**Background**

Car makers need a motor-driven butterfly throttle body for spark-ignition engines of about 1.8 litres. It meters the intake air on command from the engine controller, which has no cable to fall back on. If the power fails, the car must still be able to drive slowly off the road.

**Goals**

- Open flow area: at least 1,800 mm².
- Without power, the plate settles 5 to 12 degrees above closed, from either side.
- Return torque at the plate's shaft: at least 0.2 N m at every angle.
- At 12 V, at least 1.5 N m to spare over the return torque, to free a gummed or iced plate. It must still open fully at 6 V.
- Closed to fully open within 0.2 s.
- Two angle signals that the controller can check against each other, from a 5 V supply.
- Life: 3 million full strokes.
- Factory cost: 30 euros at most.

**Constraints**

- Volume: 300,000 a year.
- Manifold: four M6 bolts in a 60 mm square, and a face seal covering 62 to 68 mm diameter.
- Air hose: 65 mm inside. A soft 10 mm breather hose runs past and must be held.
- Plug: sealed, six-way, for 1.2 × 0.6 mm blades in two rows on a 4 mm grid.
- Room: 135 mm across, 140 mm along the plate's shaft, 95 mm above the manifold face.
- Mass: 0.9 kg at most.
- Up to 1 bar across the closed plate; shaking at 25 g.
- −40 to 140 °C under the bonnet; IP67 for the electrics and drive.

The maker supplies engine parts to the car trade. It has machining, moulding, presswork and assembly lines, and regular suppliers of forgings, castings, extrusions, rubber, powder-metal parts, springs, bearings, motors, magnets, electronics, fasteners and surface treatment.

**Design reasoning**

**How big a bore**

Fully open, the plate lies along the flow and the shaft blocks a strip across the bore. With a 9 mm shaft, a 54 mm bore leaves 2,290 − 484 = 1,806 mm², and the screw heads take that below 1,800. I choose 57 mm: 2,552 − 511 leaves about 2,030 mm² after the screws.

One bar on the closed plate is 0.1 × 2,552 = 255 N. That load sizes the plate, shaft and bearings.

The plate closes at 5 degrees from square, with its rim cut parallel to the bore at that angle. This makes it 57.1 mm long, so it can't swing through. It would touch the bore about 0.9 degrees past closed, so a set screw stops the gear first.

**Ratio, and where the motor goes**

A bought 28 mm brushed motor gives 0.15 N m at stall. The return spring will need 0.55 N m fully open, and the brief wants 1.5 N m on top. If each gear stage loses 10%, the ratio must be at least 2.05 / (0.81 × 0.15) = 16.9.

One stage of 18:1 from a 12-tooth, module 0.8 pinion puts the motor 91 mm from the shaft, even with a sector for the wheel. With 18 mm of motor pocket and 38 mm of manifold flange that is 147 mm, over the 135 mm limit. A worm would fit, but the spring could hardly drive it backward. Two spur stages do both: 12 to 52 teeth at module 0.8, then 12 to 50 at module 1, or 18.06:1. Stall gives 2.7 N m at the shaft. A stroke of 85 degrees takes 4.3 motor turns, so 0.2 s asks for an average of about 1,280 rpm.

A motor in line with the shaft would stand beyond the gears and break the 140 mm limit. It lies beside the bore instead, parallel to the shaft and 56.6 mm from it.

**One spring, two directions**

Two opposed springs would settle wherever their forces balance, and that point moves as either one weakens. I use one preloaded torsion spring. Its legs press from both sides on a fixed pin, and a lug of the sector gear lies between them. Opening carries one leg away; closing carries the other. Both wind the coil tighter.

Six coils of 1.8 mm stainless wire, 30 mm in mean diameter, give 190,000 × 1.8⁴ / (64 × 30 × 6) = 173 N mm per radian, or 3 N mm per degree. Wound up 105 degrees at rest, the spring gives 0.32 N m at default, 0.34 closed and 0.55 open. Wound up only 60 degrees, it would give 0.18 and fail the brief.

**Holding a 0.05 mm gap**

The plate is 56.9 mm across the rim, which leaves 0.05 mm a side. A plastic housing would be lighter, but a difference in growth of only 10 millionths per degree shifts 57 mm by 0.07 mm over 120 degrees. Zinc casts well, but weighs about 2.4 times as much as aluminium and would break the mass limit. Housing and plate are both aluminium and grow together.

The shaft is 303 stainless, 8.96 mm, with a slot for the plate. Two ball bearings would cost more than the load needs, so the cost aim decides: one 8 × 16 × 5 mm ball bearing on the gear side locates the shaft both ways, and a sintered bush carries the far end. The bush sees about 136 N on 6 × 6 mm, or 3.8 MPa. A wave washer pushes the shaft toward the gears with 38 N, against an estimated 27 N of shaking and vacuum.

The housing outgrows the shaft in heat and draws the plate toward the gears, by an estimated 0.04 mm at 140 °C. The plate is therefore screwed tight against a 0.035 mm feeler on the far side, which leaves 0.065 mm on the gear side.

**Gears that live in heat**

Stall puts 2.7 / 0.025 = 108 N on the sector's teeth. The motor pinion is sintered steel, pressed on its spindle. The intermediate gear is one moulding in PPS-GF40, which hardly swells in damp. The sector gear and the spring's two sleeves are heat-stabilised PA46-GF30; PA6 would last at 130 °C and take 140 °C only as a peak. The gear is moulded over a sintered steel hub, because a nut must clamp it against the bearing and plastic would creep under that load. A conical washer keeps the nut's clamp alive as the joint settles.

**Reading the angle without wear**

Wipers on printed tracks would rub through 3 million strokes and all the small corrections between. A magnet staked into the sector gear turns under a dual Hall chip instead. One die's signal rises while the other's falls, so the controller can check their sum. The board is a high-Tg laminate with parts rated for 150 °C, since a plain one would last only at 130 °C.

**One casting, two slides**

At 300,000 a year the housing is die-cast in A380. The die parts through the shaft's axis, one slide cores the gear room and motor pocket, and a smaller one the far boss. Only the faces, bore, spigot, seats and holes are machined. The bolt columns are cored out to save mass.

The plate is blanked and its rim milled. The shaft is turned, slotted, drilled and ground where bearings and seal run.

**A cover that plugs the motor in**

The cover is PPS-GF40, since PBT would last only at 130 °C, and is moulded over six tinned bronze leads. Their ends are the plug's blades; four run to the sensor board and two end in forks that grip the motor's tabs. Two pegs locate the cover before the forks meet the tabs. The connector points back over the motor, so it adds nothing along the shaft.

Screws would need tapped bosses and six tightenings, so the cost aim favours six spring clips. They draw the rim down on the housing, and that sets the silicone seal's squeeze at 20%. A holder snaps on a cast lug for the breather hose. It is heat-stabilised PA46, since PA6 would last only at 100 °C there.

**Bought parts and order of assembly**

Motor, bearings, shaft seal, wave washer, pins, plug, magnet, O-ring and fasteners are bought.

1. Press bush, plug, shaft seal and pins into the housing.
2. Press in the shaft with its ball bearing and wave washer; stake six lugs over the bearing.
3. Slide the plate into the open shaft, close it, centre it, screw it tight and peen the screws.
4. Fit the spring on its two sleeves, then sector gear, nut and magnet. Set the stop screw.
5. Fit the motor with its pinion and O-ring, then the intermediate gear.
6. Put on the cover with board and seal, then clips and hose holder. Calibrate the sensor through the plug.

**Check against the brief**

*Met:*
- Flow area is about 2,030 mm², against 1,800.
- Spring torque is 0.32 N m at its lowest, against 0.2 before drag.
- The default is 9 degrees above closed. The hub's flat has 1.7 degrees of play each way, and the lug and spring can lower the plate by an estimated 1.1, so the worst case is 6.2 to 10.7, within 5 to 12. The nut is still tightened with the plate held at default.
- Size is 118 × 123 × 85 mm, within 135 × 140 × 95, and mass 0.77 kg, within 0.9, as drawn. Whether the stronger motor and wider teeth fit in what is left has to be worked out.
- Cover, gears, spring sleeves, hose holder and sensor board last at 140 °C: PPS stands about 200 °C, PA46 and the board's parts 150.
- The manifold fits by four 7 mm holes in a 60 mm square and a 69.8 mm foot over the seal, the hoses by a 65 mm spigot and a 9.4 mm loop, the plug by six 1.2 × 0.6 mm blades on a 4 mm grid. There are two opposed angle signals. They share one supply and ground, so the Hall chip must be a 5 V type.

*To be tested:*
- Spare torque at 12 V and 20 °C: 2.7 × 0.81 − 0.55 = 1.64 N m, if the gear losses hold. At 6 V about 1.1 N m is left against 0.55, less with a hot motor.
- Stroke time, life, shaking and IP67, also at −40 °C, where an FKM shaft seal stiffens, and at 140 °C, where the bronze forks lose some of their grip.
- One bar on the plate: an estimated 130 MPa in the slotted shaft, where annealed 303 yields at about 240.
- Return torque: seal, gears and dead motor may drag by 0.12 N m at most, less the spring's set. Its wire sees 32 × 550 / (π × 1.8³) = 960 MPa fully open, so set at 140 °C and fatigue have to be worked out.

*Missed hot:* spare torque. At 140 °C copper's resistance is 1.47 times that at 20 °C, and ferrite magnets, usual in such a motor, lose 0.2% per degree, or 24%. That leaves 2.7 × 0.81 × 0.76 / 1.47 − 0.55 = 0.58 N m; at 6 V the motor gives 0.57 against the spring's 0.55, too close to count on. Both take a stronger motor, rated for 140 °C and sized hot: 0.15 × 2.05 / 1.13 = 0.27, so at least 0.28 N m at stall at 20 °C if its magnets are ferrite too. It may need a larger pocket.

*Not costed:* the 30 euros. Clips, the plain bush, the brushed motor and the moulded-in leads serve it; the plastics and board that last at 140 °C cost more. A full costing, with the stronger motor, must settle it before release.

*Weak spots still open:*
- The closed plate leaks through about 9.5 mm², nearly all of it the rim gap. The buyer must say if the engine can idle with that.
- Hot, the gap at the gear end of the shaft falls to about 0.02 mm, and at −40 °C so does the gap at the far end. The tolerances of bore, rim and feeler must be set to stay within it, or the plate could bind.

*Not accepted:* a power cut at full throttle throws the sector against the closed stop with an estimated 0.2 J, near the strength of its teeth. This needs early samples. A broken tooth could jam the plate open, so the sector and its driving pinion need wider teeth, sized for this blow with the new motor and for its stall at −40 °C; the case may grow along the shaft.

The model that follows has neither the stronger motor nor the wider teeth yet, and both hold up its release.

design.py (build123d, millimetres) builds the pieces and their assembly, and ends with product, the parts list, where each made piece names the folder of its shop programs. Its other words: bodies: what moves as one, the first standing still; joins: how the copies of a body hold; joints: a tree, each at 0 in the pose drawn; flexible: thin and springy; stops: copies that meet at the end of a range; couples: gears, screws, belts and cables; springs: their two ends; order: each copy with the way it comes from, and how far; show: about six seconds of the product at work; stands: false if it is held, hung or bolted down; mounted: what a wall, door or bench holds; set: formed after fitting; window: a spring in windows of both bodies; part_of: the larger machine; yearly: how many are made in a year; spec: the ratings, loads, sizes and flows of such a product; turn: leaves its place by turning. Part 1 of 2:

FILE: design.py
"""Electronic throttle body: a motor turns the butterfly through two spur stages, against a return spring."""

from functools import cache
from math import acos, atan2, cos, degrees, pi, radians, sin, tan

from build123d import *


# Air passage. The manifold face is z = 0.
BORE, INLET_D, TUBE_D = 57, 62, 69
OUTLET_D, SHAFT_Z, THROAT_Z, EAR_Z, HOSE_Z, BEAD_Z, TOP_Z = 58.2, 34, 42, 37, 60, 74.5, 78
HOSE_D, BEAD_D, BEAD_R = 65, 67, 1.5  # for a 65 mm air hose
BOLT_PITCH, BOLT_HOLE, EAR_D = 60, 7, 16.5  # ISO 273 coarse holes for four M6 manifold bolts
FOOT_D, COLUMN_D, COLUMN_CORE, GATE_X = 71, 14.6, 8.2, 36  # the foot covers a manifold seal of 62 to 68 mm
WEB_HALF, WEB_T, WEB_Y, DECK_Y, DRAIN = 35, 3, -21.5, 22, (-45, -17.5)
BOSS_D, BOSS_Y, NECK_D = 20, -49.5, 30
RIB_Z, LUG_Z, LUG_T, LUG_R, BLEND = 50.5, 64.5, 2.4, 1, 1.5
DRAFT, CORE_DRAFT, STOCK = 1, 2, 0.5
CLOSED, DEFAULT, OPEN = 5, 14, 90  # the plate's angles from square; closed and open
PLATE_D, PLATE_T, PLATE_HOLE, PLATE_SCREWS = BORE - 0.1, 2, 3.4, (-14, 14)
PIP_D, PIP_H, PIPS = 3.2, 0.4, [(-6.3, -20), (-6.3, 20)]
PARTING = Plane.XY.offset(SHAFT_Z)

# The gear side has its own frame: x toward the motor, y up, z along the shaft from the bore's axis.
GEARS = Plane((0, 0, SHAFT_Z), x_dir=(-1, 0, 0), z_dir=(0, 1, 0)).location
CASE, FLANGE, DOME = (29.5, 25.5, 75), (32, 29.5, 79), (25.5, 25.5, 75)  # round end's radius, half height, far end
CORNER_Y, WALL = 14, 2.5
BACK, LEDGE, SEAM, RIM, COVER_TOP = 41, 56.5, 63, 69, 73
FLOOR, CEILING = BACK + WALL, COVER_TOP - WALL
GROOVE_W, GROOVE_H, SEAL_W, SEAL_H, NUB_W, NUBS = 2.4, 2, 1.6, 2.5, 2.7, 14
DOWEL_D, DOWEL_L, DOWELS = 4, 6.5, [(15.5, 30.2), (15.5, -30.2)]  # the cover's pegs, outside the seal

# Gears, as (module, teeth, profile shift)
PINION, WHEEL, SMALL, SECTOR = (0.8, 12, 0.3), (0.8, 52, -0.3), (1, 12, 0.3), (1, 50, -0.3)
BACKLASH, SECTOR_TEETH = 0.2, range(-11, 3)
FIRST, SECOND = WHEEL[1] / PINION[1], SECTOR[1] / SMALL[1]
PIN_X = SMALL[0] * (SMALL[1] + SECTOR[1]) / 2
MOTOR_X = PIN_X + PINION[0] * (PINION[1] + WHEEL[1]) / 2
PINION_Z, PINION_H, WHEEL_Z, WHEEL_H, SMALL_H = 60.5, 8, 62, 5, 8
SECTOR_Z, ARM_Z, SECTOR_TOP = 55.3, 59.3, 61.3
ARM_TOP, BRACE_L, BRACE_T = 63.3, 6.3, 2  # the sector's arm, and the brace of its spring lug
PIN_D, PIN_Z, PIN_BOSS, PIN_CAP = 5, 44.3, 53, 68
WHEEL_ENDS = PIN_BOSS - WHEEL_Z, PIN_CAP - WHEEL_Z - 0.5
PIN_FIT, PINION_FIT, BEARING_FIT = 0.03, 0.02, 0.015  # how much each pressed hole is under size

# Motor
POCKET_D, POCKET_Y = 36, -10
MOTOR_Z, MOTOR_EAR, TAP_Z, PILOT_D, PILOT_H, SPINDLE_D = 49, 1.5, 41.3, 31, 3, 3
MOTOR_SCREWS = [(MOTOR_X + 9.5, 17), (MOTOR_X - 8, -17.5)]
CAN_D, CAN_END, CAP_D, TAIL_RING, CORD = 28, -3, 25.5, 25, 2  # an O-ring on its end cap centres the tail in the pocket

# Shaft and what it carries
SHAFT_D, SLOT_W, HEAD_SEAT, HEAD_HOLE = 8.96, PLATE_T + 0.04, 3, 6  # the plate's strip is rolled to 0.02
SHAFT_START, SHOULDER, SHAFT_END, FLAT, SAW_D, SAW_PAST, SAW_TRAVEL = -44.3, 53.2, 61, 3, 25, 2.5, 21.3
SHAFT_HOLE, SEAT_Z, BUSH_ID, BUSH_D, BUSH_L = 9.1, 33.5, 6, 9, 6  # the shaft's holes leave room for its sag; ISO 2795 bush, beyond the slot's end
WAVE_GAP, WAVE_FREE, WAVE_T, WAVE_TURNS = 3, 3.7, 0.3, 8  # the wave washer between bush and shaft
LIP_D, LIP_Z, LEAD_IN = 14, 37, 0.3  # seat of the lip seal, and the 30 degree mouths of both seats
BEARING_ID, BEARING_OD, BEARING_Z, BEARING_TOP = 8, 16, 42.5, 47.5  # bearing 688
SEAT_D, JOURNAL_D = BEARING_ID + 0.005, BUSH_ID - 0.04  # k5 and a running fit
COLLAR_D, COLLAR_Z = 10, 36  # the seal runs on it, so the slotted part passes clear of the lip; the nut draws the bearing against it
GUIDE_D, GUIDE_TOP, SLEEVE_D, HUB_Z, NUT_Z = 21, 50, 11.2, 51.5, 54.5
NUT_H, WASHER_H = 6, 1.3  # the nut with its captive washer, and the washer as tightened
MAGNET_D, MAGNET_FLATS, MAGNET_H, MAGNET_Z, CUP_R, STAKE = 15, 13.6, 2, 62, 7.62, 0.6
CUP_TOP = MAGNET_Z + MAGNET_H + STAKE
WIRE, COIL_R, COILS, COIL_Z, COIL_PITCH, LEG_END, PRELOAD = 1.8, 15, 6, 45, 2.12, 24.6, 105
SPOOL_D, SPOOL_T, SPLAY = 26.5, 0.8, 4  # the bushings' sleeve and flange, and how far each leg leans outward
DEFAULT_D, DEFAULT_Y, DEFAULT_Z = 4, 18.3, 36.8
LEG_X = (DEFAULT_D + WIRE) / 2
LEG_L = LEG_END - COIL_R - LEG_X
LEG_TIP = Vector(COIL_R + LEG_X, 0) + Vector(LEG_L, LEG_X).rotate(Axis.Z, SPLAY)
STOP_X, STOP_Y, STOP_Z, STOP_L = -26.5, -19.5, 57.5, 16

# Cover clips
CLIP_W, CLIP_T, CLIP_R, CLIP_H, PAD_Y, CLIP_X = 15.5, 0.5, 2, 12.4, 32.5, (0, 27)
CLIP_BENDS, CLIP_TIPS, CLIP_GAP, CLIP_LOW = (115, 125), (0.8, 1.3), 0.4, 1.7  # at the housing and at the cover
CLIP_SEATS = [*[(x, PAD_Y, 90) for x in CLIP_X], (FLANGE[2], 0, 0),
              *[(x, -PAD_Y, -90) for x in CLIP_X], (MOTOR_X, -FLANGE[1], -90)]
GUIDES = [(40, FLANGE[1], 90), (77.5, 20, 23), (40, -FLANGE[1], -90)]

# Connector, leads and sensor
SOCKET_W, SOCKET_H, SOCKET_TILT, MOUTH = 22, 16, 15, 45
SOCKET = Location((MOTOR_X, 40.5), -SOCKET_TILT)
LEAD_W, LEAD_T, BLADE_PITCH, BLADE_Z = 1.2, 0.6, 4, 53  # two rows of three tabs for a sealed MCON 1.2 plug
LEAD_R, LEAD_Z, LEAD_PITCH, LEAD_SKIN, JOG_Z, POINT = 1.5, CEILING + LEAD_T / 2, 3, 0.8, (62.5, 66.5), 0.9
TAILS, TAIL_Z = [(2, 19 - n * LEAD_PITCH) for n in range(4)], 66.5
TABS, FORK_Z, FORK_W, FORK_L = [(MOTOR_X + 4, 11), (MOTOR_X + 7.5, -10)], 69, 3.2, 16
BOARD_Z, BOARD_T, TAIL_HOLE, PEG_HOLE, PEGS = 69.3, 1.6, 1.7, 2.2, [(-5.5, -7.5), (5.5, -7.5)]
HOLDER_Y, HOLDER_L, HOLDER_T = -13, 14, 1
SADDLE_T = 1.6  # thicker than the loop, so that it outholds the hose
BARB_X, EYE_D, EYE_Z = 0.2, 6, 55  # the holder's barb and its hole in the lug

CUT = Mode.SUBTRACT


def slope(angle):
    return tan(radians(angle))


def figure(*points):
    """A polygon; a third number is that corner's radius."""
    with BuildSketch() as shape:
        with BuildLine():
            Polyline(*[p[:2] for p in points], close=True)
        make_face()
        for x, y, radius in [p for p in points if len(p) > 2]:
            fillet(shape.vertices().sort_by_distance((x, y, 0))[0], radius)
    return shape.sketch


def turned(*points):
    """A solid of revolution about z through (radius, z) points."""
    with BuildPart() as part:
        with BuildSketch(Plane.YZ.rotated((0, 0, 180))):
            add(figure(*points))
        revolve(axis=Axis.Z)
    return part.part


def cone(d, start, end, taper=0):
    """A boss or a hole along z, d across at its start."""
    return turned((0, start), (d / 2, start), (d / 2 - abs(end - start) * slope(taper), end), (0, end))


def blind(d, drill, top, bottom, below):
    """A reamed or tapped hole; its drill goes on by below, and ends in a 140 degree point."""
    low = bottom - below
    return turned((0, top), (d / 2, top), (d / 2, bottom), (drill / 2, bottom), (drill / 2, low), (0, low - drill / 2 * slope(20)))


def prism(shape, start, end, taper=0):
    """A sketch drawn out along z from start to end, narrowing by the taper."""
    with BuildPart() as part:
        with BuildSketch(Plane.XY.offset(start)):
            add(shape)
        extrude(amount=abs(end - start), dir=(0, 0, end - start))
        if taper:
            draft(part.faces() - part.faces().filter_by(Axis.Z), Plane((0, 0, start), z_dir=(0, 0, end - start)), taper)
    return part.part


def pad(x, y, width, depth, start, end, taper=DRAFT, radius=0):
    """A drafted block along z, its corners and its free end rounded."""
    with BuildPart() as part:
        with BuildSketch(Plane((x, y, start))):
            Rectangle(width, depth)
        extrude(amount=end - start, taper=taper)
        if radius:
            fillet(part.edges().filter_by(lambda e: abs(e.center().Z - start) > 0.1), radius)
    return part.part


def across(shape, width):
    """A profile in x and z, drawn out to this width along y."""
    with BuildPart() as part:
        with BuildSketch(Plane.XZ):
            add(shape)
        extrude(amount=width / 2, both=True)
    return part.part


def outline(size, grow=0):
    """The gear case seen from the cover: a round end about the shaft, a square one about the motor."""
    radius, half, end = (s + grow for s in size)
    x, r = end - half * slope(DRAFT), half - CORNER_Y
    with BuildSketch() as shape:
        add(figure((0, -half), (x, -half, r), (end, 0), (x, half, r), (0, half)))
        Circle(radius)
        if radius > half:
            fillet(shape.vertices().filter_by(lambda v: v.X < radius and abs(abs(v.Y) - half) < 0.01), 10 - grow)
    return shape.sketch


def seal_track(width):
    with BuildSketch() as track:
        add(outline(CASE, width / 2))
        add(outline(CASE, -width / 2), mode=CUT)
    return track.sketch


def leaning(shape, start, end, radius):
    """A prism whose back leans away from the die's parting, with a rounded edge."""
    with BuildPart() as part:
        add(prism(shape, start - 1, end))
        split(bisect_by=Plane((0, 0, start)).rotated((DRAFT, 0, 0)))
        fillet(part.faces().sort_by(Axis.Z)[0].edges(), radius)
    return part.part


def gear(module, teeth, shift, only=None):
    """An involute spur gear with a tooth on +x; only: the teeth that a sector has."""
    pitch = module * teeth / 2
    base, root, tip = pitch * cos(radians(20)), pitch + module * (shift - 1.25), pitch + module * (shift + 1)
    involute = lambda r: tan(acos(base / r)) - acos(base / r)
    half = (module * (pi / 2 + 2 * shift * slope(20)) - BACKLASH / 2) / (2 * pitch) + involute(pitch)
    foot = max(base, root + 0.35 * module)
    flank = [(r * cos(half - involute(r)), r * sin(half - involute(r))) for r in (foot, (foot + tip) / 2, tip)]
    with BuildSketch() as tooth:
        with BuildLine():
            ThreePointArc(*flank)
            Line((0, 0), flank[0])
            mirror(about=Plane.XZ)
            Line(flank[2], (flank[2][0], -flank[2][1]))
        make_face()
    with BuildSketch() as shape:
        Circle(root)
        with Locations(*[Rot(Z=n * 360 / teeth) for n in only or range(teeth)]):
            add(tooth.sketch)
        fillet(shape.vertices().filter_by(lambda v: Vector(v).length < root + 0.01), 0.25 * module)
    return shape.sketch


def clip_place(x, y, angle):
    """A clip's seat in the gear frame: x points outward, z = 0 is the back of the housing's flange."""
    return Location((x, y, LEDGE + max(abs(y) - 3, 4) * slope(DRAFT)), angle)


def pocket():
    """The outside of the motor pocket."""
    r = POCKET_D / 2
    return GEARS * Pos(MOTOR_X, 0) * turned((0, WEB_Y + 1), (1.2, WEB_Y + 1), (r, POCKET_Y, 4), (r, MOTOR_Z), (0, MOTOR_Z))


def trunk(tube):
    """Tube, shaft bosses, motor pocket and gear case above the parting; mirrored, with a thicker tube, they are the lower half."""
    r, middle = POCKET_D / 2, sum(CLIP_X) / 2
    with BuildSketch() as flange:
        add(outline(FLANGE))
        with Locations((middle, 0)):
            RectangleRounded(CLIP_X[1] + CLIP_W + 4.5, 2 * PAD_Y, 1.2)
    with BuildPart() as part:
        add(GEARS * leaning(outline(CASE), BACK, SEAM, 3))
        for feature in (GEARS * cone(NECK_D, BORE / 2 - 8, FLOOR), cone(tube + 40 * slope(DRAFT), SHAFT_Z - 20, TOP_Z + STOCK, DRAFT),
                        GEARS * cone(BOSS_D, BOSS_Y, -BORE / 2)):
            add(feature)
            fillet(part.edges(Select.NEW), BLEND)
        add(pocket())
        with Locations(GEARS):
            add(Pos(MOTOR_X - 1.5, 0) * turned((0, BACK - 3), (r - 1.8, BACK - 3), (r + 1.2, BACK + 1.5), (0, BACK + 1.5)))
            add(pad(0, CASE[0] + 0.3, 20, 2, LEDGE - 2.5, SEAM, 0), mode=CUT)  # flat under a clip
            add(leaning(flange.sketch, LEDGE, SEAM + STOCK, 1))
            ribs = (-CLIP_W / 2 - 1.1, 1.6), (middle, CLIP_X[1] - CLIP_W - 0.6), (CLIP_X[1] + CLIP_W / 2 + 1.1, 1.6)
            add([pad(x, PAD_Y - 3.5, width, 9, SEAM + STOCK, LEDGE - 0.3, radius=0.5) for x, width in ribs])  # beside the clips
        add(pad(-CASE[2], LEDGE - 3.5, 4.6, 3.6, SHAFT_Z - 1, SHAFT_Z + CLIP_W / 2, radius=1.5))  # step behind the end clip
        split(bisect_by=PARTING)
    return part.part


def motor_side():
    """What stands on the motor pocket: rib, screw boss, deck and the holder's lug."""
    low = SHAFT_Z - 6
    with BuildPart() as lug:
        with BuildSketch(Plane((-MOTOR_X, WEB_Y + 13, low))):
            SlotOverall(26, LUG_T + 2 * (LUG_Z - low) * slope(DRAFT), rotation=90)
        with BuildSketch(Plane((-MOTOR_X, HOLDER_Y + 0.5, LUG_Z))):
            SlotOverall(HOLDER_L + 3, LUG_T, rotation=90)
        loft()
        fillet(lug.edges().group_by(Axis.Z)[-1], LUG_R)
    with BuildPart() as part:
        add(pocket())
        for feature in (pad(-44, 0, 26, 3.4, low, RIB_Z, radius=1), pad(-MOTOR_SCREWS[0][0], BACK + 0.5, 10, 10, low, SHAFT_Z + 22.3, radius=2),
                        pad(-35, DECK_Y + 11, 26, 22, low, EAR_Z, radius=1.8)):
            add(feature)
            fillet(part.edges(Select.NEW).filter_by(lambda e: e.center().Z > low + 1), BLEND)
        add(lug.part)
        split(bisect_by=PARTING)
    return part.part


def gear_room():
    """What the large slide cores out: gear room, motor pocket and bearing seat, in the gear frame."""
    with BuildPart() as room:
        add(prism(outline(CASE, -2.2), SEAM + STOCK, FLOOR, CORE_DRAFT))
        fillet(room.edges().group_by(Axis.Z)[0], 1.2)
        add(Pos(PIN_X, 0) * cone(11, FLOOR, PIN_BOSS, CORE_DRAFT), mode=CUT)
        fillet(room.edges(Select.LAST).group_by(Axis.Z)[0], 0.8)
        with Locations(*MOTOR_SCREWS):
            add(cone(15, FLOOR, MOTOR_Z, CORE_DRAFT), mode=CUT)
        with Locations((MOTOR_X, 0)):
            add(cone(PILOT_D + 6, FLOOR, MOTOR_Z, CORE_DRAFT), mode=CUT)
        add(pad(-24.5, -1.5, 9, 3 + 2 * (ARM_Z - FLOOR) * slope(CORE_DRAFT), FLOOR, SECTOR_TOP, CORE_DRAFT), mode=CUT)  # open stop
        add(cone(GUIDE_D, FLOOR, GUIDE_TOP, CORE_DRAFT), mode=CUT)
        add(turned((GUIDE_D / 2, FLOOR), (NECK_D / 2 - 1.8, FLOOR), (NECK_D / 2 - 2.1, TUBE_D / 2 - 0.7, 0.8), (GUIDE_D / 2 + 0.3, TUBE_D / 2 - 0.7, 0.8)))
        add(Pos(MOTOR_X, 0) * turned((0, MOTOR_Z), (PILOT_D / 2 - 0.25, MOTOR_Z), (14.3, -8, 1), (4.65, -13), (4.5, -16, 1), (0, -16)))
        add([Pos(0, DEFAULT_Y) * cone(DEFAULT_D - 0.7, FLOOR, DEFAULT_Z, CORE_DRAFT), Pos(PIN_X, 0) * cone(PIN_D - 0.7, PIN_BOSS, PIN_Z, CORE_DRAFT),
             *[Pos(at) * cone(2.9, MOTOR_Z, TAP_Z, 1.5) for at in MOTOR_SCREWS]])
        add([cone(BEARING_OD - STOCK, GUIDE_TOP, BEARING_Z + STOCK, 1.5), cone(LIP_D - STOCK, BEARING_TOP, LIP_Z + STOCK, 1.5),
             cone(COLLAR_D + 1.5, BEARING_Z, SEAT_Z, 1.5), cone(SHAFT_HOLE - STOCK, BEARING_Z - 4, BORE / 2 + 1, 1.5)])
    return room.part


def far_room():
    """What the small slide cores out of the far boss, with a lead-in for bush and plug, in the gear frame."""
    return cone(BUSH_D - STOCK, BOSS_Y, -BORE / 2 - 1, 1.5) + cone(BUSH_D + 0.8, BOSS_Y, BOSS_Y + 1.5, 30)


@cache
def casting():
    """The housing as it leaves the die, which parts through the shaft's axis."""
    ears, half, r = GridLocations(BOLT_PITCH, BOLT_PITCH, 2, 2), BOLT_PITCH / 2, BORE / 2
    side, diagonal = CASE[0] - 0.7, half / cos(radians(45))
    with BuildSketch() as foot:  # tube and bolt columns, which end in the manifold face
        Circle(FOOT_D / 2)
        for angle in (45, -45):
            SlotCenterToCenter(2 * diagonal, COLUMN_D, rotation=angle)
        fillet(foot.vertices().filter_by(lambda v: Vector(v).length < FOOT_D / 2 + 0.1 and min(abs(v.X), abs(v.Y)) > 1), 1)
    with BuildSketch() as hollow:  # cores a column out, up to the tube's wall
        with Locations((diagonal, 0)):
            Circle(COLUMN_CORE / 2)
        add(figure((diagonal, -COLUMN_CORE / 2), (diagonal, COLUMN_CORE / 2), (FOOT_D / 2 - 0.6, COLUMN_CORE / 2, 1.5), (FOOT_D / 2 - 0.6, -COLUMN_CORE / 2, 1.5)))
    with BuildSketch() as top:  # the ears, and the deck that joins two of them to the gear case
        add(figure((-half, DECK_Y + 2), (half - 4, DECK_Y + 2), (side, half), (side, FLOOR), (-half, FLOOR)))
        with ears:
            Circle(EAR_D / 2)
        fillet(top.vertices().sort_by_distance((side, BACK - 2, 0))[0], 1.5)
    with BuildSketch() as web:
        add([top.sketch, figure((-MOTOR_X, WEB_Y), (-WEB_HALF, WEB_Y), (-WEB_HALF, -WEB_HALF), (GATE_X, -WEB_HALF), (GATE_X, half), (0, FLOOR), (-MOTOR_X, FLOOR))])
        fillet(web.vertices().filter_by(lambda v: abs(v.Y + WEB_HALF) < 0.01 or abs(v.X - GATE_X) < 0.01), 5)
        fillet(web.vertices().filter_by(lambda v: abs(v.X + WEB_HALF) < 0.01), 0.8)
    with BuildPart() as deck:
        add([prism(face, SHAFT_Z, EAR_Z, DRAFT) for face in top.faces()])
        fillet(deck.edges().group_by(Axis.Z)[-1], BLEND)
    with BuildPart() as body:
        add([trunk(TUBE_D), trunk(FOOT_D).mirror(PARTING)])
        split(bisect_by=Plane.XY.offset(-STOCK))
        add([prism(foot.sketch, SHAFT_Z, -STOCK, DRAFT), prism(web.sketch, SHAFT_Z, SHAFT_Z - WEB_T, DRAFT), motor_side()])
        add([deck.part, pad(0, BACK - 4.5, 11.5, 13, SHAFT_Z, SHAFT_Z + DEFAULT_Y + 4.5, radius=2.5),  # boss of the default pin
             pad(-MOTOR_SCREWS[1][0], BACK + 0.5, 10, 10, SHAFT_Z - 1, SHAFT_Z - 22.3, radius=2),  # of the lower motor screw
             pad(-STOP_X - 3.7, STOP_Z + 0.5, 8, 9.5, SHAFT_Z - 1, SHAFT_Z + STOP_Y - 4.6, radius=1.5)])  # of the stop screw
        bore = turned((0, -STOCK), (OUTLET_D / 2, -STOCK), (r + 0.2, 20), (r - 0.4, 21), (r - 0.75, SHAFT_Z), (r - 0.5, THROAT_Z - 0.7), (r + 0.4, THROAT_Z),
                      (INLET_D / 2, TOP_Z + STOCK), (0, TOP_Z + STOCK))
        hole = turned((0, -STOCK), (3.3, -STOCK), (2.7, SHAFT_Z), (2.8, EAR_Z - 0.3), (6.4, EAR_Z - 0.3), (6.5, EAR_Z), (0, EAR_Z))  # with a seat for the bolt's washer
        add([bore, GEARS * gear_room(), GEARS * far_room(), *[place * hole for place in ears],
             *[place * prism(hollow.sketch, -STOCK, SHAFT_Z - 5, DRAFT) for place in PolarLocations(0, 4, 45)],
             Pos(DRAIN) * cone(3.5, SHAFT_Z, SHAFT_Z - WEB_T, CORE_DRAFT)], mode=CUT)
    return body.part

@cache
def open_housing():
    """The machined housing, before its bearing is staked in."""
    with BuildPart() as seats:  # in the gear frame
        add([cone(SHAFT_HOLE, -SEAT_Z, SEAT_Z), cone(BUSH_D, BOSS_Y, 0)])
        for d, floor, mouth in ((LIP_D, LIP_Z, BEARING_Z), (BEARING_OD - BEARING_FIT, BEARING_Z, GUIDE_TOP)):
            add([cone(d, floor, mouth), cone(d + 2 * LEAD_IN, mouth, mouth - 1, 30)])
        add(Pos(MOTOR_X, 0) * cone(PILOT_D, MOTOR_Z - PILOT_H - 0.5, MOTOR_Z))
        add(Pos(PIN_X, 0) * blind(PIN_D - PIN_FIT, 4.8, PIN_BOSS, PIN_Z, 0.6))
        add(Pos(0, DEFAULT_Y) * blind(DEFAULT_D - PIN_FIT, 3.8, FLOOR, DEFAULT_Z, 0.6))
        with Locations(*MOTOR_SCREWS):
            add(blind(4, 3.3, MOTOR_Z, TAP_Z, 1.2))
        with Locations(*DOWELS):
            add(cone(DOWEL_D - PIN_FIT, SEAM, LEDGE - 1))
        add(Pos(STOP_X, STOP_Y, STOP_Z) * Rot(Y=90) * cone(4, -1, 11))
    with BuildPart() as housing:
        add(casting())
        split(bisect_by=Plane.XY)
        split(bisect_by=Plane(GEARS).offset(SEAM), keep=Keep.BOTTOM)
        spigot = turned((0, TOP_Z), (BEAD_D / 2, TOP_Z, BEAD_R), (BEAD_D / 2, BEAD_Z), (HOSE_D / 2, BEAD_Z), (HOSE_D / 2, HOSE_Z),
                        (TUBE_D / 2, HOSE_Z), (TUBE_D / 2, TOP_Z + 1), (0, TOP_Z + 1))
        add([cone(BORE, 0, THROAT_Z), spigot, *[place * cone(BOLT_HOLE, 0, EAR_Z) for place in GridLocations(BOLT_PITCH, BOLT_PITCH, 2, 2)]], mode=CUT)
        add([GEARS * seats.part, Location((-MOTOR_X, HOLDER_Y, EYE_Z), (0, 90, 0)) * cone(EYE_D, -LUG_T, LUG_T)], mode=CUT)
    return housing.part


def make_housing():
    """Six lugs, staked from the wall of its seat, clamp the bearing's outer ring on its shoulder."""
    r, places = BEARING_OD / 2, PolarLocations(0, 6)
    with BuildPart() as housing:
        add(open_housing())
        add([GEARS * place * pad(r, 0, 0.9, 2.5, BEARING_TOP + 0.8, GUIDE_TOP, 0) for place in places], mode=CUT)
        add([GEARS * place * pad(r, 0, 1.6, 2.5, BEARING_TOP, BEARING_TOP + 0.8, 0) for place in places])
    return housing.part


def make_plate():
    """About its middle. The rim lies along the bore when it is closed."""
    with BuildPart() as plate:
        Cylinder(PLATE_D / 2, 20, rotation=(0, -CLOSED, 0))
        Box(70, 70, PLATE_T, mode=Mode.INTERSECT)
        with Locations(*[(0, y) for y in PLATE_SCREWS]):
            Hole(PLATE_HOLE / 2)
        with Locations(*PIPS):  # half-sheared pips stop it near the slot's middle; the bore then centres it
            add(cone(PIP_D, 0, PLATE_T / 2 + PIP_H))
            add(cone(PIP_D, -PLATE_T / 2, -PLATE_T / 2 + PIP_H), mode=CUT)
    return plate.part


def shaft_profile(stock=0):
    """(radius, z) from the threaded end to the far end, with grinding stock. A cone leads the seal's lip up on to the collar."""
    seat, collar, journal, body = *[d / 2 + stock for d in (SEAT_D, COLLAR_D, JOURNAL_D)], SHAFT_D / 2
    return [(2, SHAFT_END), (2.5, SHAFT_END - 0.5), (2.5, SHOULDER), (seat - 0.4, SHOULDER), (seat, SHOULDER - 0.4), (seat, BEARING_Z),
            (collar, BEARING_Z), (collar, COLLAR_Z), (body, COLLAR_Z - 2),
            (body, 0.3 - SEAT_Z), (body - 0.15, -SEAT_Z), (journal, -SEAT_Z), (journal, SHAFT_START + 0.4), (journal - 0.4, SHAFT_START)]


def make_shaft():
    with BuildPart() as shaft:
        add(turned((0, SHAFT_END), *shaft_profile(), (0, SHAFT_START)))
        add(turned((1.9, SHOULDER), (3, SHOULDER), (3, SHOULDER + 1.3), (1.9, SHOULDER + 1.3)), mode=CUT)  # relief of the M5 thread
        add(pad(0, FLAT + 1, 10, 2, BEARING_TOP - 0.3, SHOULDER, 0), mode=CUT)
        with BuildSketch(Plane.XZ):  # the slot is sawn from both sides
            with Locations((SAW_D / 2 - SAW_PAST, 0), (SAW_PAST - SAW_D / 2, 0)):
                SlotCenterToCenter(2 * SAW_TRAVEL, SAW_D, rotation=90)
        extrude(amount=SLOT_W / 2, both=True, mode=CUT)
        with Locations(*[Pos(0, 0, z) * Rot(X=-90) for z in PLATE_SCREWS]):
            add(cone(HEAD_HOLE, HEAD_SEAT, 5), mode=CUT)
            add(cone(PLATE_HOLE, 0, 5), mode=CUT)
            add(cone(3, -5, 0), mode=CUT)
    return shaft.part


def make_plate_screw():
    """Its tip passes the shaft and is peened over it."""
    with BuildPart() as screw:
        add(turned((0, -8), (1.8, -8, 0.3), (1.8, -SHAFT_D / 2 - HEAD_SEAT), (1.5, -SHAFT_D / 2 - HEAD_SEAT), (1.5, 0), (2.8, 0), (2.8, 2.4, 1.1), (0, 2.4)))
        with BuildSketch(Plane.XY.offset(2.4)):  # six-lobe socket, size 10
            Circle(1.45)
            with PolarLocations(1.55, 6):
                Circle(0.52, mode=CUT)
        extrude(amount=-1.3, mode=CUT)
    return screw.part


def make_pinion():
    with BuildPart() as pinion:
        with BuildSketch():
            add(gear(*PINION))
            Circle((SPINDLE_D - PINION_FIT) / 2, mode=CUT)
        extrude(amount=PINION_H)
    return pinion.part


def make_intermediate_gear():
    """z = 0 is the face between its pinion and its wheel."""
    with BuildPart() as wheel:
        add(prism(gear(*WHEEL), 0, WHEEL_H))
        add(turned((4.9, WHEEL_H), (5.1, 2.2, 0.6), (17.3, 2.2, 0.6), (17.5, WHEEL_H)), mode=CUT)
        add(prism(gear(*SMALL).rotate(Axis.Z, 180 / SMALL[1]), 0, -SMALL_H, 0.5))
        add(cone(9, *WHEEL_ENDS))
        add(cone(PIN_D + 0.1, *WHEEL_ENDS), mode=CUT)
    return wheel.part


def hub_sections():
    """The flange, whose notches drive the plastic, and the bore with its flat."""
    with BuildSketch() as flange:
        Circle(9)
        with PolarLocations(9.3, 6):
            Circle(1.8, mode=CUT)
        fillet(flange.vertices(), 0.4)
    with BuildSketch() as bore:
        Circle(BEARING_ID / 2 + 0.05)
        with Locations(Rot(Z=DEFAULT) * Pos(0, FLAT + 1.03)):
            Rectangle(8, 2, mode=CUT)
    return flange.sketch, bore.sketch


def make_hub():
    """A sleeve from the bearing to the nut, in the gear frame."""
    flange, bore = hub_sections()
    with BuildPart() as hub:
        add([prism(flange, HUB_Z, NUT_Z), cone(SLEEVE_D, BEARING_TOP, HUB_Z)])
        add(prism(bore, BEARING_TOP, NUT_Z), mode=CUT)
    return hub.part


def flatted(d, flats):
    """A disc with two flats."""
    with BuildSketch() as shape:
        Circle(d / 2)
        Rectangle(d + 1, flats, mode=Mode.INTERSECT)
    return shape.sketch


def make_magnet():
    """Its flats key it in the sector's cup, and it is magnetised along them."""
    return prism(flatted(MAGNET_D, MAGNET_FLATS), 0, MAGNET_H)


def open_sector():
    """The sector gear with its magnet's cup still open; in the gear frame, at the default opening."""
    root = SECTOR[0] * (SECTOR[1] / 2 + SECTOR[2] - 1.25)
    tip = STOP_X + STOP_L
    with BuildSketch() as fan:  # its trailing edge meets the stop screw
        add(figure((0, 0), (tip, 0), (tip, -30), (30, -30), (30, 30 * slope(19.5 + CLOSED - DEFAULT))).rotate(Axis.Z, DEFAULT - CLOSED))
        add(gear(*SECTOR, SECTOR_TEETH), mode=Mode.INTERSECT)
    with BuildSketch() as rim:
        add(fan.sketch)
        Circle(root - 2.6, mode=CUT)
    with BuildSketch() as arm:  # its leading edge meets the open stop
        add(figure((0, 0), (-30, 0), (-30, 14), (0, 8)).rotate(Axis.Z, DEFAULT - OPEN))
        Circle(LEG_END + 0.5, mode=Mode.INTERSECT)
    with BuildSketch() as web:
        add(arm.sketch)
        Circle(COIL_R + 1)
        add(fan.sketch)
    with BuildPart() as brace:  # on the lug's side that the upper leg leaves free
        add(pad(BRACE_L / 2, LEG_END - 2, BRACE_L, BRACE_T, ARM_Z, COIL_Z, 0.5))
        add(across(figure((0, ARM_Z), (BRACE_L, ARM_Z), (0, COIL_Z)), 2 * LEG_END), mode=Mode.INTERSECT)
    with BuildPart() as sector:
        add(prism(web.sketch, ARM_Z, SECTOR_TOP))
        add([prism(arm.sketch, SECTOR_TOP, ARM_TOP, DRAFT), brace.part])  # they bear the lower leg's push on the lug's far end
        add(prism(rim.sketch, SECTOR_Z, ARM_Z))
        add(pad(0, LEG_END - 2, DEFAULT_D + 0.05, 3.8, ARM_Z, COIL_Z - 1, 0.5, 0.8))  # lug between the spring's legs
        add(Pos(0, LEG_END - 2) * cone(2, ARM_TOP, ARM_Z, DRAFT), mode=CUT)  # cores its root
        add(cone(GUIDE_D, ARM_Z, GUIDE_TOP + 0.6, DRAFT))
        add(cone(MAGNET_D + 3, SECTOR_TOP, CUP_TOP, DRAFT))
        add(turned((0, GUIDE_TOP), (7.1, GUIDE_TOP), (7, HUB_Z), (6.5, NUT_Z), (6.6, MAGNET_Z), (0, MAGNET_Z)), mode=CUT)
        add(prism(flatted(2 * CUP_R, MAGNET_FLATS + 0.08), CUP_TOP, MAGNET_Z, 0.8), mode=CUT)
        add(make_hub(), mode=CUT)
    return sector.part


def make_sector_gear():
    """The cup's rim is hot-staked over the glued magnet."""
    with BuildPart() as sector:
        add(open_sector())
        add(turned((CUP_R - 0.7, CUP_TOP - STAKE), (CUP_R + 0.5, CUP_TOP - STAKE), (CUP_R + 0.5, CUP_TOP), (CUP_R - 0.7, CUP_TOP)))
    return sector.part


def make_return_spring():
    """As it sits, wound PRELOAD degrees tighter than free: its crossed legs press on the default pin and on the gear's lug.
    Their push seats each end coil against one side of its bushing, which turns the splayed legs parallel."""
    with BuildPart() as spring:
        with BuildLine() as wire:
            coil = Helix(COIL_PITCH, COILS * COIL_PITCH, COIL_R)
            for end, way in ((0, -1), (1, 1)):
                tip, along = Vector(LEG_TIP.X, way * LEG_TIP.Y, (coil @ end).Z), Vector(1, 0).rotate(Axis.Z, way * SPLAY)
                bend = TangentArc(coil @ end, tip - along * LEG_L, tangent=(0, way, 0))
                Line(bend @ 1, tip)
        with BuildSketch(Plane((LEG_TIP.X, -LEG_TIP.Y, 0), z_dir=Vector(1, 0).rotate(Axis.Z, -SPLAY))):
            Circle(WIRE / 2)
        sweep(path=wire.wire(), transition=Transition.TRANSFORMED)
    return spring.part


def make_spring_bushing():
    """A flanged sleeve, over which every coil has room to wind tighter up to the open stop. The end coil presses on its flange."""
    r, spool = GUIDE_D / 2 + 0.1, SPOOL_D / 2
    return turned((r, 0), (COIL_R + 1, 0), (COIL_R + 1, SPOOL_T), (spool, SPOOL_T), (spool - 0.06, 6.5), (r - 0.06, 6.5))


def socket_outline():
    x, y = SOCKET_W / 2, SOCKET_H / 2
    return figure((-x, -y, 5), (x, -y, 5), (x, y, 0.8), (-x, y, 0.8))


def blade_path(n):
    """(offset along the row, z) from the tip of blade n (0 to 5) up to its bend. The outer row steps aside, to pass between the inner one."""
    return [(0, BLADE_Z)] if n % 2 else [(BLADE_PITCH / 2, BLADE_Z), (BLADE_PITCH / 2, JOG_Z[0]), (0, JOG_Z[1])]


def lead_route(n):
    """Lead n in the cover's ceiling, from its blade to the board or the motor."""
    half = BLADE_PITCH / 2
    blade, turn = [tuple((SOCKET * Pos((n - 3) * half, y)).position)[:2] for y in (-half if n % 2 else half, -6)]
    if n < 4:
        return [blade, turn, (MOTOR_X - (3 - n) * LEAD_PITCH, TAILS[n][1]), TAILS[n]]
    return [blade, turn, (TABS[n - 4][0], CASE[1]), TABS[n - 4]]


def point():
    """What is cut from a blade's tip to lead it into the plug; y runs up the blade."""
    side = [(LEAD_W / 4, 0), (3 * LEAD_W / 4, 2 * POINT), (3 * LEAD_W / 4, -1)]
    return figure(*side, *[(-x, y) for x, y in side[::-1]])


def fork():
    """Grips a motor tab 0.8 thick, on a slim stem that lets it follow the tab; y runs toward its tip. Its shoulder shuts the mould's slot."""
    x = FORK_W / 2
    side = [(x, 0), (x, 1.6), (0.5, 2), (0.5, 5.5), (x, 6), (x, FORK_L), (1.1, FORK_L), (0.3, FORK_L - 1.4), (0.3, FORK_L - 1.9), (0.6, FORK_L - 2.5), (0.6, 7, 0.5)]
    return figure(*side, *[(-x, *rest) for x, *rest in side[::-1]])


@cache
def make_lead(n):
    route = lead_route(n)
    socket = Location((*route[0], 0), -SOCKET_TILT)
    tip, *jog = [(socket * Pos(x, 0, z)).position for x, z in blade_path(n)]
    with BuildPart() as lead:
        with BuildLine() as path:
            FilletPolyline(tip, *jog, *[(*p, LEAD_Z) for p in route], (*route[-1], TAIL_Z if n < 4 else FORK_Z), radius=LEAD_R)
        with BuildSketch(Plane(tip).rotated((0, 0, -SOCKET_TILT))):
            Rectangle(LEAD_W, LEAD_T)
        sweep(path=path.wire())
        add(Location(tip, -SOCKET_TILT) * across(point(), 2 * LEAD_T), mode=CUT)
        if n >= 4:
            with BuildSketch(Plane((*route[-1], FORK_Z), x_dir=(1, 0, 0), z_dir=(0, 1, 0))):
                add(fork())
            extrude(amount=LEAD_T / 2, both=True)
    return lead.part


@cache
def cover_shell():
    """The cover in the gear frame, before the leads' room is taken out."""
    sunk = CEILING - 1.2
    with BuildPart() as rib:
        for z, reach in ((SEAM, 1), (RIM + 0.5, 0.8), (COVER_TOP - 0.6, -5.5)):
            with BuildSketch(Plane(((reach - 8) / 2, 0, z))):
                Rectangle(reach + 8, 1.7 - (z - SEAM) * 2 * slope(DRAFT))
        loft(ruled=True)
    with BuildPart() as neck:
        left, right = [(SOCKET * Pos(x, 5)).position for x in (-11.4, 8.6)]
        add(prism(figure((left.X - 1.5, 20), (right.X + 0.5, 20), (right.X + 0.5, right.Y, 4.5), (left.X - 0.5, left.Y, 5.5)), SEAM, COVER_TOP - 0.8, DRAFT))
        fillet(neck.edges().group_by(Axis.Z)[-1], 2)
    with BuildPart() as rim:
        add(prism(outline(FLANGE), SEAM, RIM, DRAFT))
        fillet(rim.edges().group_by(Axis.Z)[-1], 1.2)
    with BuildPart() as tab:
        add([pad(-0.5, 0, 4.4, 4.5, SEAM, RIM - 1.5), pad(1.05, 0, 1.3, 4.5, SEAM, SEAM - 1.2, 5)])
    # Two pegs enter reamed holes before the forks meet the motor, and wedge at the end; the lower has flats, for the cover's growth in heat
    peg = turned((0, SEAM), (DOWEL_D / 2, SEAM), (DOWEL_D / 2 - 0.05, SEAM - DOWEL_L + 1.2), (DOWEL_D / 2 - 0.7, SEAM - DOWEL_L), (0, SEAM - DOWEL_L))
    with BuildSketch() as cable_way:  # buries the leads
        add(figure((TAILS[0][0], TAILS[3][1] - 2), (TABS[1][0] - 2, TAILS[3][1] - 2, 1), (TABS[1][0] - 2, TABS[1][1]), (TABS[1][0] + 2, TABS[1][1]),
                   (TABS[1][0] + 2, CASE[1] - 1), (TAILS[0][0], CASE[1] - 1)))
    grips = [(x + 4 * n, y) for n, (_, y) in enumerate(TAILS) for x in (14, 36)] + [(TABS[1][0], 4)]  # where the mould holds them
    with BuildPart() as cover:
        add(prism(outline(DOME, 0.1), SEAM, COVER_TOP, DRAFT))
        fillet(cover.edges().group_by(Axis.Z)[-1], 2)
        add([rim.part, neck.part, *[Location((x, y, 0), angle) * tab.part for x, y, angle in GUIDES]])
        with Locations(*[(sum(CLIP_X) / 2, s * (PAD_Y - 2)) for s in (1, -1)]):
            add(pad(0, 0, CLIP_X[1] - CLIP_W - 2, 5.8, SEAM, SEAM + 3))
        for seat in CLIP_SEATS:  # a ramp, a bead and a groove for each clip's hook, between two ribs
            place = Location((*seat[:2], 0), seat[2])
            bead = clip_place(*seat).position.Z + CLIP_H - 1.75
            with Locations(place):
                add(pad(-3, 0, 6, CLIP_W + 2, SEAM, RIM))
                notch = figure((0.5, bead - 1.1), (-2.2, bead), (-2.7, bead), (-3.2, bead - 0.35), (-4.3, bead - 0.35), (-4.45, COVER_TOP), (0.5, COVER_TOP))
                add(across(notch, CLIP_W + 1.4), mode=CUT)
                with GridLocations(0, CLIP_W + 2.1, 1, 2):
                    add(rib.part)
        add(prism(outline(DOME, -WALL), SEAM, CEILING, DRAFT), mode=CUT)
        add(prism(outline(CASE, -WALL), SEAM, RIM - WALL, DRAFT), mode=CUT)
        add(prism(seal_track(GROOVE_W), SEAM, SEAM + GROOVE_H), mode=CUT)
        with Locations(SOCKET):
            add(prism(socket_outline(), SEAM, MOUTH, 0.5))
            add(prism(figure((-9.6, -6.6, 3.6), (9.6, -6.6, 3.6), (9.6, 6.4, 2), (-9.6, 6.4, 2)), MOUTH, SEAM - 2.2, 0.5), mode=CUT)
            for y, depth in ((0, 1.7), (-4.7, 2.8)):
                add(pad(0, y, 14, depth, SEAM - 2.2, sunk), mode=CUT)
            ramp = across(figure((-10.5, MOUTH + 1), (-10.9, MOUTH + 1), (-12.6, MOUTH + 4.5), (-12.6, MOUTH + 5.5), (-10.5, MOUTH + 5.5)), 8)
            add(ramp & prism(figure((-10, -2.6), (-10, 2.6), (-13, 1.6), (-13, -1.6)), MOUTH, SEAM))  # the plug's latch rides over it
        add(prism(figure((48, 28), (62.5, 28), (62.5, 30.2), (48, 34)), SEAM, sunk, DRAFT), mode=CUT)  # cores the neck
        with Locations((PIN_X, 0)):  # holds the gear pin's free end
            add(cone(9.5, CEILING, PIN_CAP, DRAFT))
            add(cone(PIN_D + 0.25, PIN_CAP, CEILING + 0.3, 0.5), mode=CUT)
        add([Pos(DOWELS[0]) * peg, Pos(DOWELS[1]) * (peg & pad(0, 0, 5, 3.2, SEAM, LEDGE - 1, 0.5))])
        add(prism(cable_way.sketch, CEILING, CEILING - LEAD_SKIN))
        with Locations(*grips):
            add(cone(2.6, CEILING - LEAD_SKIN, LEAD_Z, DRAFT), mode=CUT)
        add([pad(x, y, FORK_W + 2, 3.6, CEILING, FORK_Z - 0.9, radius=0.5) for x, y in TABS])
        add(pad(TAILS[0][0], (TAILS[0][1] + TAILS[3][1]) / 2, 4, 13, CEILING, BOARD_Z))
        with Locations(*PEGS):
            add(turned((0, CEILING), (2.2, CEILING), (2.1, BOARD_Z), (1, BOARD_Z), (0.9, BOARD_Z - 2.2), (0, BOARD_Z - 2.2)))
    return cover.part


def make_cover():
    with BuildPart() as cover:
        add(cover_shell())
        add([make_lead(n) for n in range(6)], mode=CUT)
    return cover.part


def make_cover_seal():
    with BuildPart() as seal:
        add(prism(seal_track(SEAL_W), 0, SEAL_H))
        fillet(seal.edges().group_by(Axis.Z)[0] + seal.edges().group_by(Axis.Z)[-1], 0.5)
        track = outline(CASE).wire()
        for t in [(n + 0.5) / NUBS for n in range(NUBS)]:  # nubs grip the groove's walls
            with BuildSketch(Plane(track @ t + (0, 0, SEAL_H / 2 - 0.4), x_dir=track % t)):
                SlotOverall(NUB_W, 1.2, rotation=90)
            extrude(amount=1.1)
    return seal.part


def make_sensor_board():
    """Its parts face the magnet; its x and -y are those of the gear frame."""
    with BuildPart() as board:
        with BuildSketch():
            with Locations((0, -5)):
                RectangleRounded(19, 33, 5)
            with Locations(*[(x, -y) for x, y in TAILS]):
                Circle(TAIL_HOLE / 2, mode=CUT)
            with Locations(*[(x, -y) for x, y in PEGS]):
                Circle(PEG_HOLE / 2, mode=CUT)
        extrude(amount=BOARD_T)
    return board.part


def strip(line, thickness):
    """The section of a strip about its middle line."""
    with BuildSketch() as section:
        trace(line, thickness)
    return section.sketch

def make_clip():
    """Free, about its seat; fitted, its tips stand 0.55 further apart."""
    r, x = CLIP_R + CLIP_T / 2, CLIP_GAP + CLIP_T / 2
    low, high = CLIP_LOW, CLIP_LOW + CLIP_H - 2 * (CLIP_R + CLIP_T)
    with BuildLine() as middle:
        Line((x, low), (x, high))
        for y, way, angle, tip in zip((low, high), (-1, 1), CLIP_BENDS, CLIP_TIPS):
            bend = JernArc((x, y), (0, way), r, way * angle)
            Line(bend @ 1, bend @ 1 + (bend % 1) * tip)
    return across(strip(middle.line, CLIP_T), CLIP_W)


def make_holder():
    """y = 0 is the top of the lug, into which the saddle's jaws are drawn; the loop takes a soft 10 mm hose.
    The barb is the jaw's lowest bearing, so a pull on the hose presses it into its hole."""
    r, eye = (LUG_T + SADDLE_T) / 2, EYE_Z - LUG_Z
    catch, skin = eye + EYE_D / 2 - 0.15, r + (SADDLE_T - HOLDER_T) / 2
    with BuildLine() as saddle:
        top = CenterArc((0, -LUG_T / 2), r, 0, 180)
        Line(top @ 1, (-r, catch - 1))
        side = Line(top @ 0, (r, -4.4))
    with BuildLine() as strap:
        root = Line((skin, -3), (skin, -5.6))
        loop = JernArc(root @ 1, root % 1, 5.2, 256)
        lip = JernArc(loop @ 1, loop % 1, 3, -85)
        Line(lip @ 1, lip @ 1 + (lip % 1) * 5.5)
    with BuildLine() as flare:
        mouth = JernArc((-r, catch - 1), (0, -1), 6, -35)
    with BuildSketch() as section:
        for line, thickness in ((saddle, SADDLE_T), (strap, HOLDER_T), (flare, HOLDER_T)):
            make_face(offset(line.wire(), thickness / 2, mode=Mode.PRIVATE).edges())
    with BuildPart() as barb:  # round, to fill its hole
        add(prism(figure((-r, catch), (-BARB_X, catch), (-BARB_X, catch - 1), tuple(mouth @ 1)[:2], (-r - 0.3, catch - 2)), 0, EYE_D / 2, 0.5))
        add(Location((0, eye, 0), (0, 90, 0)) * cone(EYE_D - 0.4, -2 * r, 0), mode=Mode.INTERSECT)
    with BuildPart() as holder:
        add([prism(section.sketch, 0, HOLDER_L / 2, 0.5), barb.part])
        mirror(about=Plane.XY)
    return holder.part


def make_motor():
    """In the gear frame, about its axis."""
    pilot, can, bore = PILOT_D / 2 - 0.03, CAN_D / 2, SPINDLE_D / 2 + 0.03
    with BuildPart() as motor:
        add(turned((0, -15.5), (4, -15.5), (4, -11), (CAP_D / 2, -6.6, 0.8), (CAP_D / 2, CAN_END), (can, CAN_END), (can, MOTOR_Z - PILOT_H), (pilot, MOTOR_Z - PILOT_H),
                   (pilot, MOTOR_Z + MOTOR_EAR), (5, MOTOR_Z + MOTOR_EAR), (5, MOTOR_Z + 6), (bore, MOTOR_Z + 6), (bore, MOTOR_Z - 20), (0, MOTOR_Z - 20)))
        with BuildSketch(Plane.XY.offset(MOTOR_Z)):
            for x, y in MOTOR_SCREWS:
                add(figure((4, -12.5), (8, -12.5), (26.6, 0, 4), (8, 12.5), (4, 12.5)), rotation=degrees(atan2(y, x - MOTOR_X)))
            with Locations(*[(x - MOTOR_X, y) for x, y in MOTOR_SCREWS]):
                Circle(2.25, mode=CUT)
        extrude(amount=MOTOR_EAR)
        add([pad(x - MOTOR_X, y, 0.8, 2.8, MOTOR_Z, MOTOR_Z + 8.5, 0) for x, y in TABS])
    return motor.part


def ring(inner, outer, height, edge=0.2):
    a, b = inner / 2, outer / 2
    return turned((a, 0), (b - edge, 0), (b, edge), (b, height - edge), (b - edge, height), (a, height))


def make_outer_ring():  # with its shields, which lie below its faces
    with BuildPart() as part:
        add([ring(14, BEARING_OD, 5), Pos(Z=0.3) * ring(10.7, 15, 4.4)])
    return part.part


def make_wave_washer():
    """Free, with three waves a turn, crest to crest."""
    step = (WAVE_FREE - 0.02) / WAVE_TURNS  # its turns are closed rings that merge at the crests
    rise = (WAVE_FREE - (WAVE_TURNS - 1) * step - WAVE_T) / 2
    angles = [k * pi / 12 for k in range(24)]
    with BuildPart() as washer:
        for n in range(WAVE_TURNS):
            edges = [Edge.make_spline([(r * cos(a), r * sin(a), n * step + rise * (1 + cos(3 * a + n * pi))) for a in angles], periodic=True) for r in (3.15, 4.25)]
            add(Solid.extrude(Face.make_surface_from_curves(*edges), (0, 0, WAVE_T)))
    return washer.part


def make_plug():
    r = BUSH_D / 2 + 0.045
    return turned((r, 0), (r, 4, 1.2), (0, 4), (0, 3.2), (r - 0.8, 3.2, 0.4), (r - 0.8, 0))


def pin(d, length, edge):
    return turned((0, 0), (d / 2 - edge, 0), (d / 2, edge), (d / 2, length - edge), (d / 2 - edge, length), (0, length))


def make_motor_screw():
    with BuildPart() as screw:
        add(turned((0, -8), (1.55, -8), (2, -7.5), (2, 0), (3.5, 0), (3.5, 4, 0.4), (0, 4)))
        add(prism(hexagon(3), 2, 4), mode=CUT)
    return screw.part


def make_stop_screw():
    with BuildPart() as screw:
        add(pin(4, STOP_L, 0.45).moved(Pos(Z=-STOP_L)))
        add(prism(hexagon(2), -2.5, 0), mode=CUT)
    return screw.part


def make_nut():
    """Its conical washer keeps the hub clamped when the joint settles and the shaft grows in heat."""
    with BuildPart() as nut:
        add(prism(hexagon(8), WASHER_H, NUT_H))
        add(ring(5, 9.4, NUT_H, 0.7), mode=Mode.INTERSECT)
        add(turned((2.65, 0.1), (4.7, 0), (5.5, 0), (5.5, 1.2), (4, WASHER_H), (2.65, WASHER_H)))
    return nut.part


def hexagon(flats):
    with BuildSketch() as shape:
        RegularPolygon(flats / 2, 6, major_radius=False)
    return shape.sketch


LEADS = ["Supply lead", "Ground lead", "Rising signal lead", "Falling signal lead", "Motor plus lead", "Motor minus lead"]

if __name__ == "__main__":
    shaft, plate = GEARS * Rot(Z=DEFAULT), Location((0, 0, SHAFT_Z), (0, DEFAULT, 0))
    motor, over = GEARS * Pos(MOTOR_X, 0), Rot(X=180)
    clip, bushing, plate_screw, motor_screw = make_clip(), make_spring_bushing(), make_plate_screw(), make_motor_screw()
    assembly = Compound(children=[
        Location() * make_housing(),  # Housing-1
        plate * make_plate(),  # Plate-1
        shaft * make_shaft(),  # Shaft-1
        *[plate * Pos(0, y, HEAD_SEAT) * plate_screw for y in PLATE_SCREWS],  # Plate screw
        GEARS * Pos(Z=-SEAT_Z - WAVE_GAP - BUSH_L) * ring(BUSH_ID, BUSH_D + 0.03, BUSH_L),  # Bush-1
        GEARS * Pos(Z=-SEAT_Z - (WAVE_GAP + WAVE_FREE) / 2) * make_wave_washer(),  # Wave washer-1
        GEARS * Pos(Z=BOSS_Y + 0.5) * make_plug(),  # Plug-1
        GEARS * Pos(Z=LIP_Z) * ring(COLLAR_D - 0.06, LIP_D + 0.1, 3),  # Shaft seal-1
        GEARS * Pos(Z=BEARING_Z) * ring(BEARING_ID, 10.6, 5),  # Bearing inner ring-1
        GEARS * Pos(Z=BEARING_Z) * make_outer_ring(),  # Bearing outer ring-1
        GEARS * Pos(0, DEFAULT_Y, DEFAULT_Z) * pin(DEFAULT_D, 22, 0.4),  # Default pin-1
        GEARS * Pos(Z=FLOOR) * bushing,  # Spring bushing-1
        GEARS * Pos(Z=ARM_Z - 0.08) * over * bushing,  # Spring bushing-2
        GEARS * Pos(Z=COIL_Z) * Rot(Z=90) * make_return_spring(),  # Return spring-1
        GEARS * make_hub(),  # Hub-1
        GEARS * make_sector_gear(),  # Sector gear-1
        GEARS * Pos(Z=NUT_Z) * make_nut(),  # Nut-1
        GEARS * Pos(Z=MAGNET_Z) * make_magnet(),  # Magnet-1
        GEARS * Pos(STOP_X, STOP_Y, STOP_Z) * Rot(Y=-90) * make_stop_screw(),  # Stop screw-1
        GEARS * Pos(PIN_X, 0, PIN_Z) * pin(PIN_D, 26, 0.5),  # Gear pin-1
        GEARS * Pos(PIN_X, 0, WHEEL_Z) * make_intermediate_gear(),  # Intermediate gear-1
        motor * make_motor(),  # Motor-1
        motor * Pos(Z=CAN_END - CORD / 2) * Torus((TAIL_RING + CORD) / 2, CORD / 2),  # Motor O-ring-1
        motor * Pos(Z=MOTOR_Z - 20) * pin(SPINDLE_D, 20 + PINION_Z + PINION_H - MOTOR_Z, 0.3),  # Motor shaft-1
        GEARS * Pos(MOTOR_X, 0, PINION_Z) * Rot(Z=180 / PINION[1]) * make_pinion(),  # Pinion-1
        *[GEARS * Pos(x, y, MOTOR_Z + MOTOR_EAR) * motor_screw for x, y in MOTOR_SCREWS],  # Motor screw
        GEARS * make_cover(),  # Cover-1
        GEARS * make_lead(0),  # Supply lead-1
        GEARS * make_lead(1),  # Ground lead-1
        GEARS * make_lead(2),  # Rising signal lead-1
        GEARS * make_lead(3),  # Falling signal lead-1
        GEARS * make_lead(4),  # Motor plus lead-1
        GEARS * make_lead(5),  # Motor minus lead-1
        GEARS * Pos(Z=BOARD_Z) * over * make_sensor_board(),  # Sensor board-1
        GEARS * Pos(Z=SEAM + GROOVE_H - SEAL_H) * make_cover_seal(),  # Cover seal-1
        *[GEARS * clip_place(*seat) * clip for seat in CLIP_SEATS],  # Clip
        Location((-MOTOR_X, HOLDER_Y, LUG_Z), (90, 0, 0)) * make_holder(),  # Hose holder-1
    ])


def gear_side(x, y, z):
    return [-x, z, SHAFT_Z + y]


def put(*copies, way=(0, 1, 0), travel=45):
    return {"put": list(copies), "from": list(way), "travel": travel}


ALONG, NORMAL = [0, 1, 0], (sin(radians(DEFAULT)), 0, cos(radians(DEFAULT)))
TRAVEL = [CLOSED - DEFAULT, OPEN - DEFAULT]
TURNS = [angle * FIRST * SECOND for angle in TRAVEL]  # of the motor, in degrees
LEAD_COPIES, CLIPS = [f"{name}-1" for name in LEADS], [f"Clip-{n + 1}" for n in range(len(CLIP_SEATS))]
MOTOR = "brushed DC motor 12 V 25 W, 28 x 55, flanged, with two tabs"

product = {
    "name": "Electronic throttle body", "yearly": 300000, "part_of": "car engine", "stands": False, "mounted": ["Housing-1"],
    "pieces": {
        "Housing": {"folder": "housing", "material": "aluminium A380", "finish": "cast aluminium", "set": True},
        "Plate": {"folder": "plate", "material": "aluminium 5052-H32", "finish": "aluminium"},
        "Shaft": {"folder": "shaft", "material": "stainless steel 303", "finish": "stainless steel"},
        "Cover": {"folder": "cover", "material": "PPS-GF40", "finish": "#2f363a plastic"},
        "Cover seal": {"folder": "cover_seal", "material": "silicone", "finish": "black rubber"},
        "Clip": {"folder": "clip", "material": "stainless spring steel 301", "finish": "stainless steel", "flexible": True},
        "Hose holder": {"folder": "hose_holder", "material": "PA46", "finish": "#23292e plastic", "flexible": True},
        "Pinion": {"folder": "pinion", "material": "sintered steel", "finish": "steel"},
        "Intermediate gear": {"folder": "intermediate_gear", "material": "PPS-GF40", "finish": "#d8cdb0 plastic"},
        "Sector gear": {"folder": "sector_gear", "material": "PA46-GF30", "finish": "#c9c68c plastic", "set": True},
        "Hub": {"folder": "hub", "material": "sintered steel", "finish": "steel"},
        "Return spring": {"folder": "return_spring", "material": "stainless spring steel 301", "finish": "stainless steel", "flexible": True},
        "Spring bushing": {"folder": "spring_bushing", "material": "PA46-GF30", "finish": "white plastic"},
        "Sensor board": {"folder": "sensor_board", "material": "FR4"},  # high-Tg laminate, with parts rated for 150 °C
        **{name: {"folder": name.lower().replace(" ", "_"), "material": "phosphor bronze", "finish": "tin", "flexible": "Motor" in name} for name in LEADS},
        "Motor": {"bought": MOTOR, "finish": "zinc steel", "material": "steel", "grams": 150},
        "Motor shaft": {"bought": MOTOR, "finish": "steel", "material": "steel", "grams": 2},
        "Motor O-ring": {"bought": "ORING 25x2", "finish": "black rubber", "material": "rubber FKM"},
        "Motor screw": {"bought": "ISO4762 M4x8 with thread locker"},
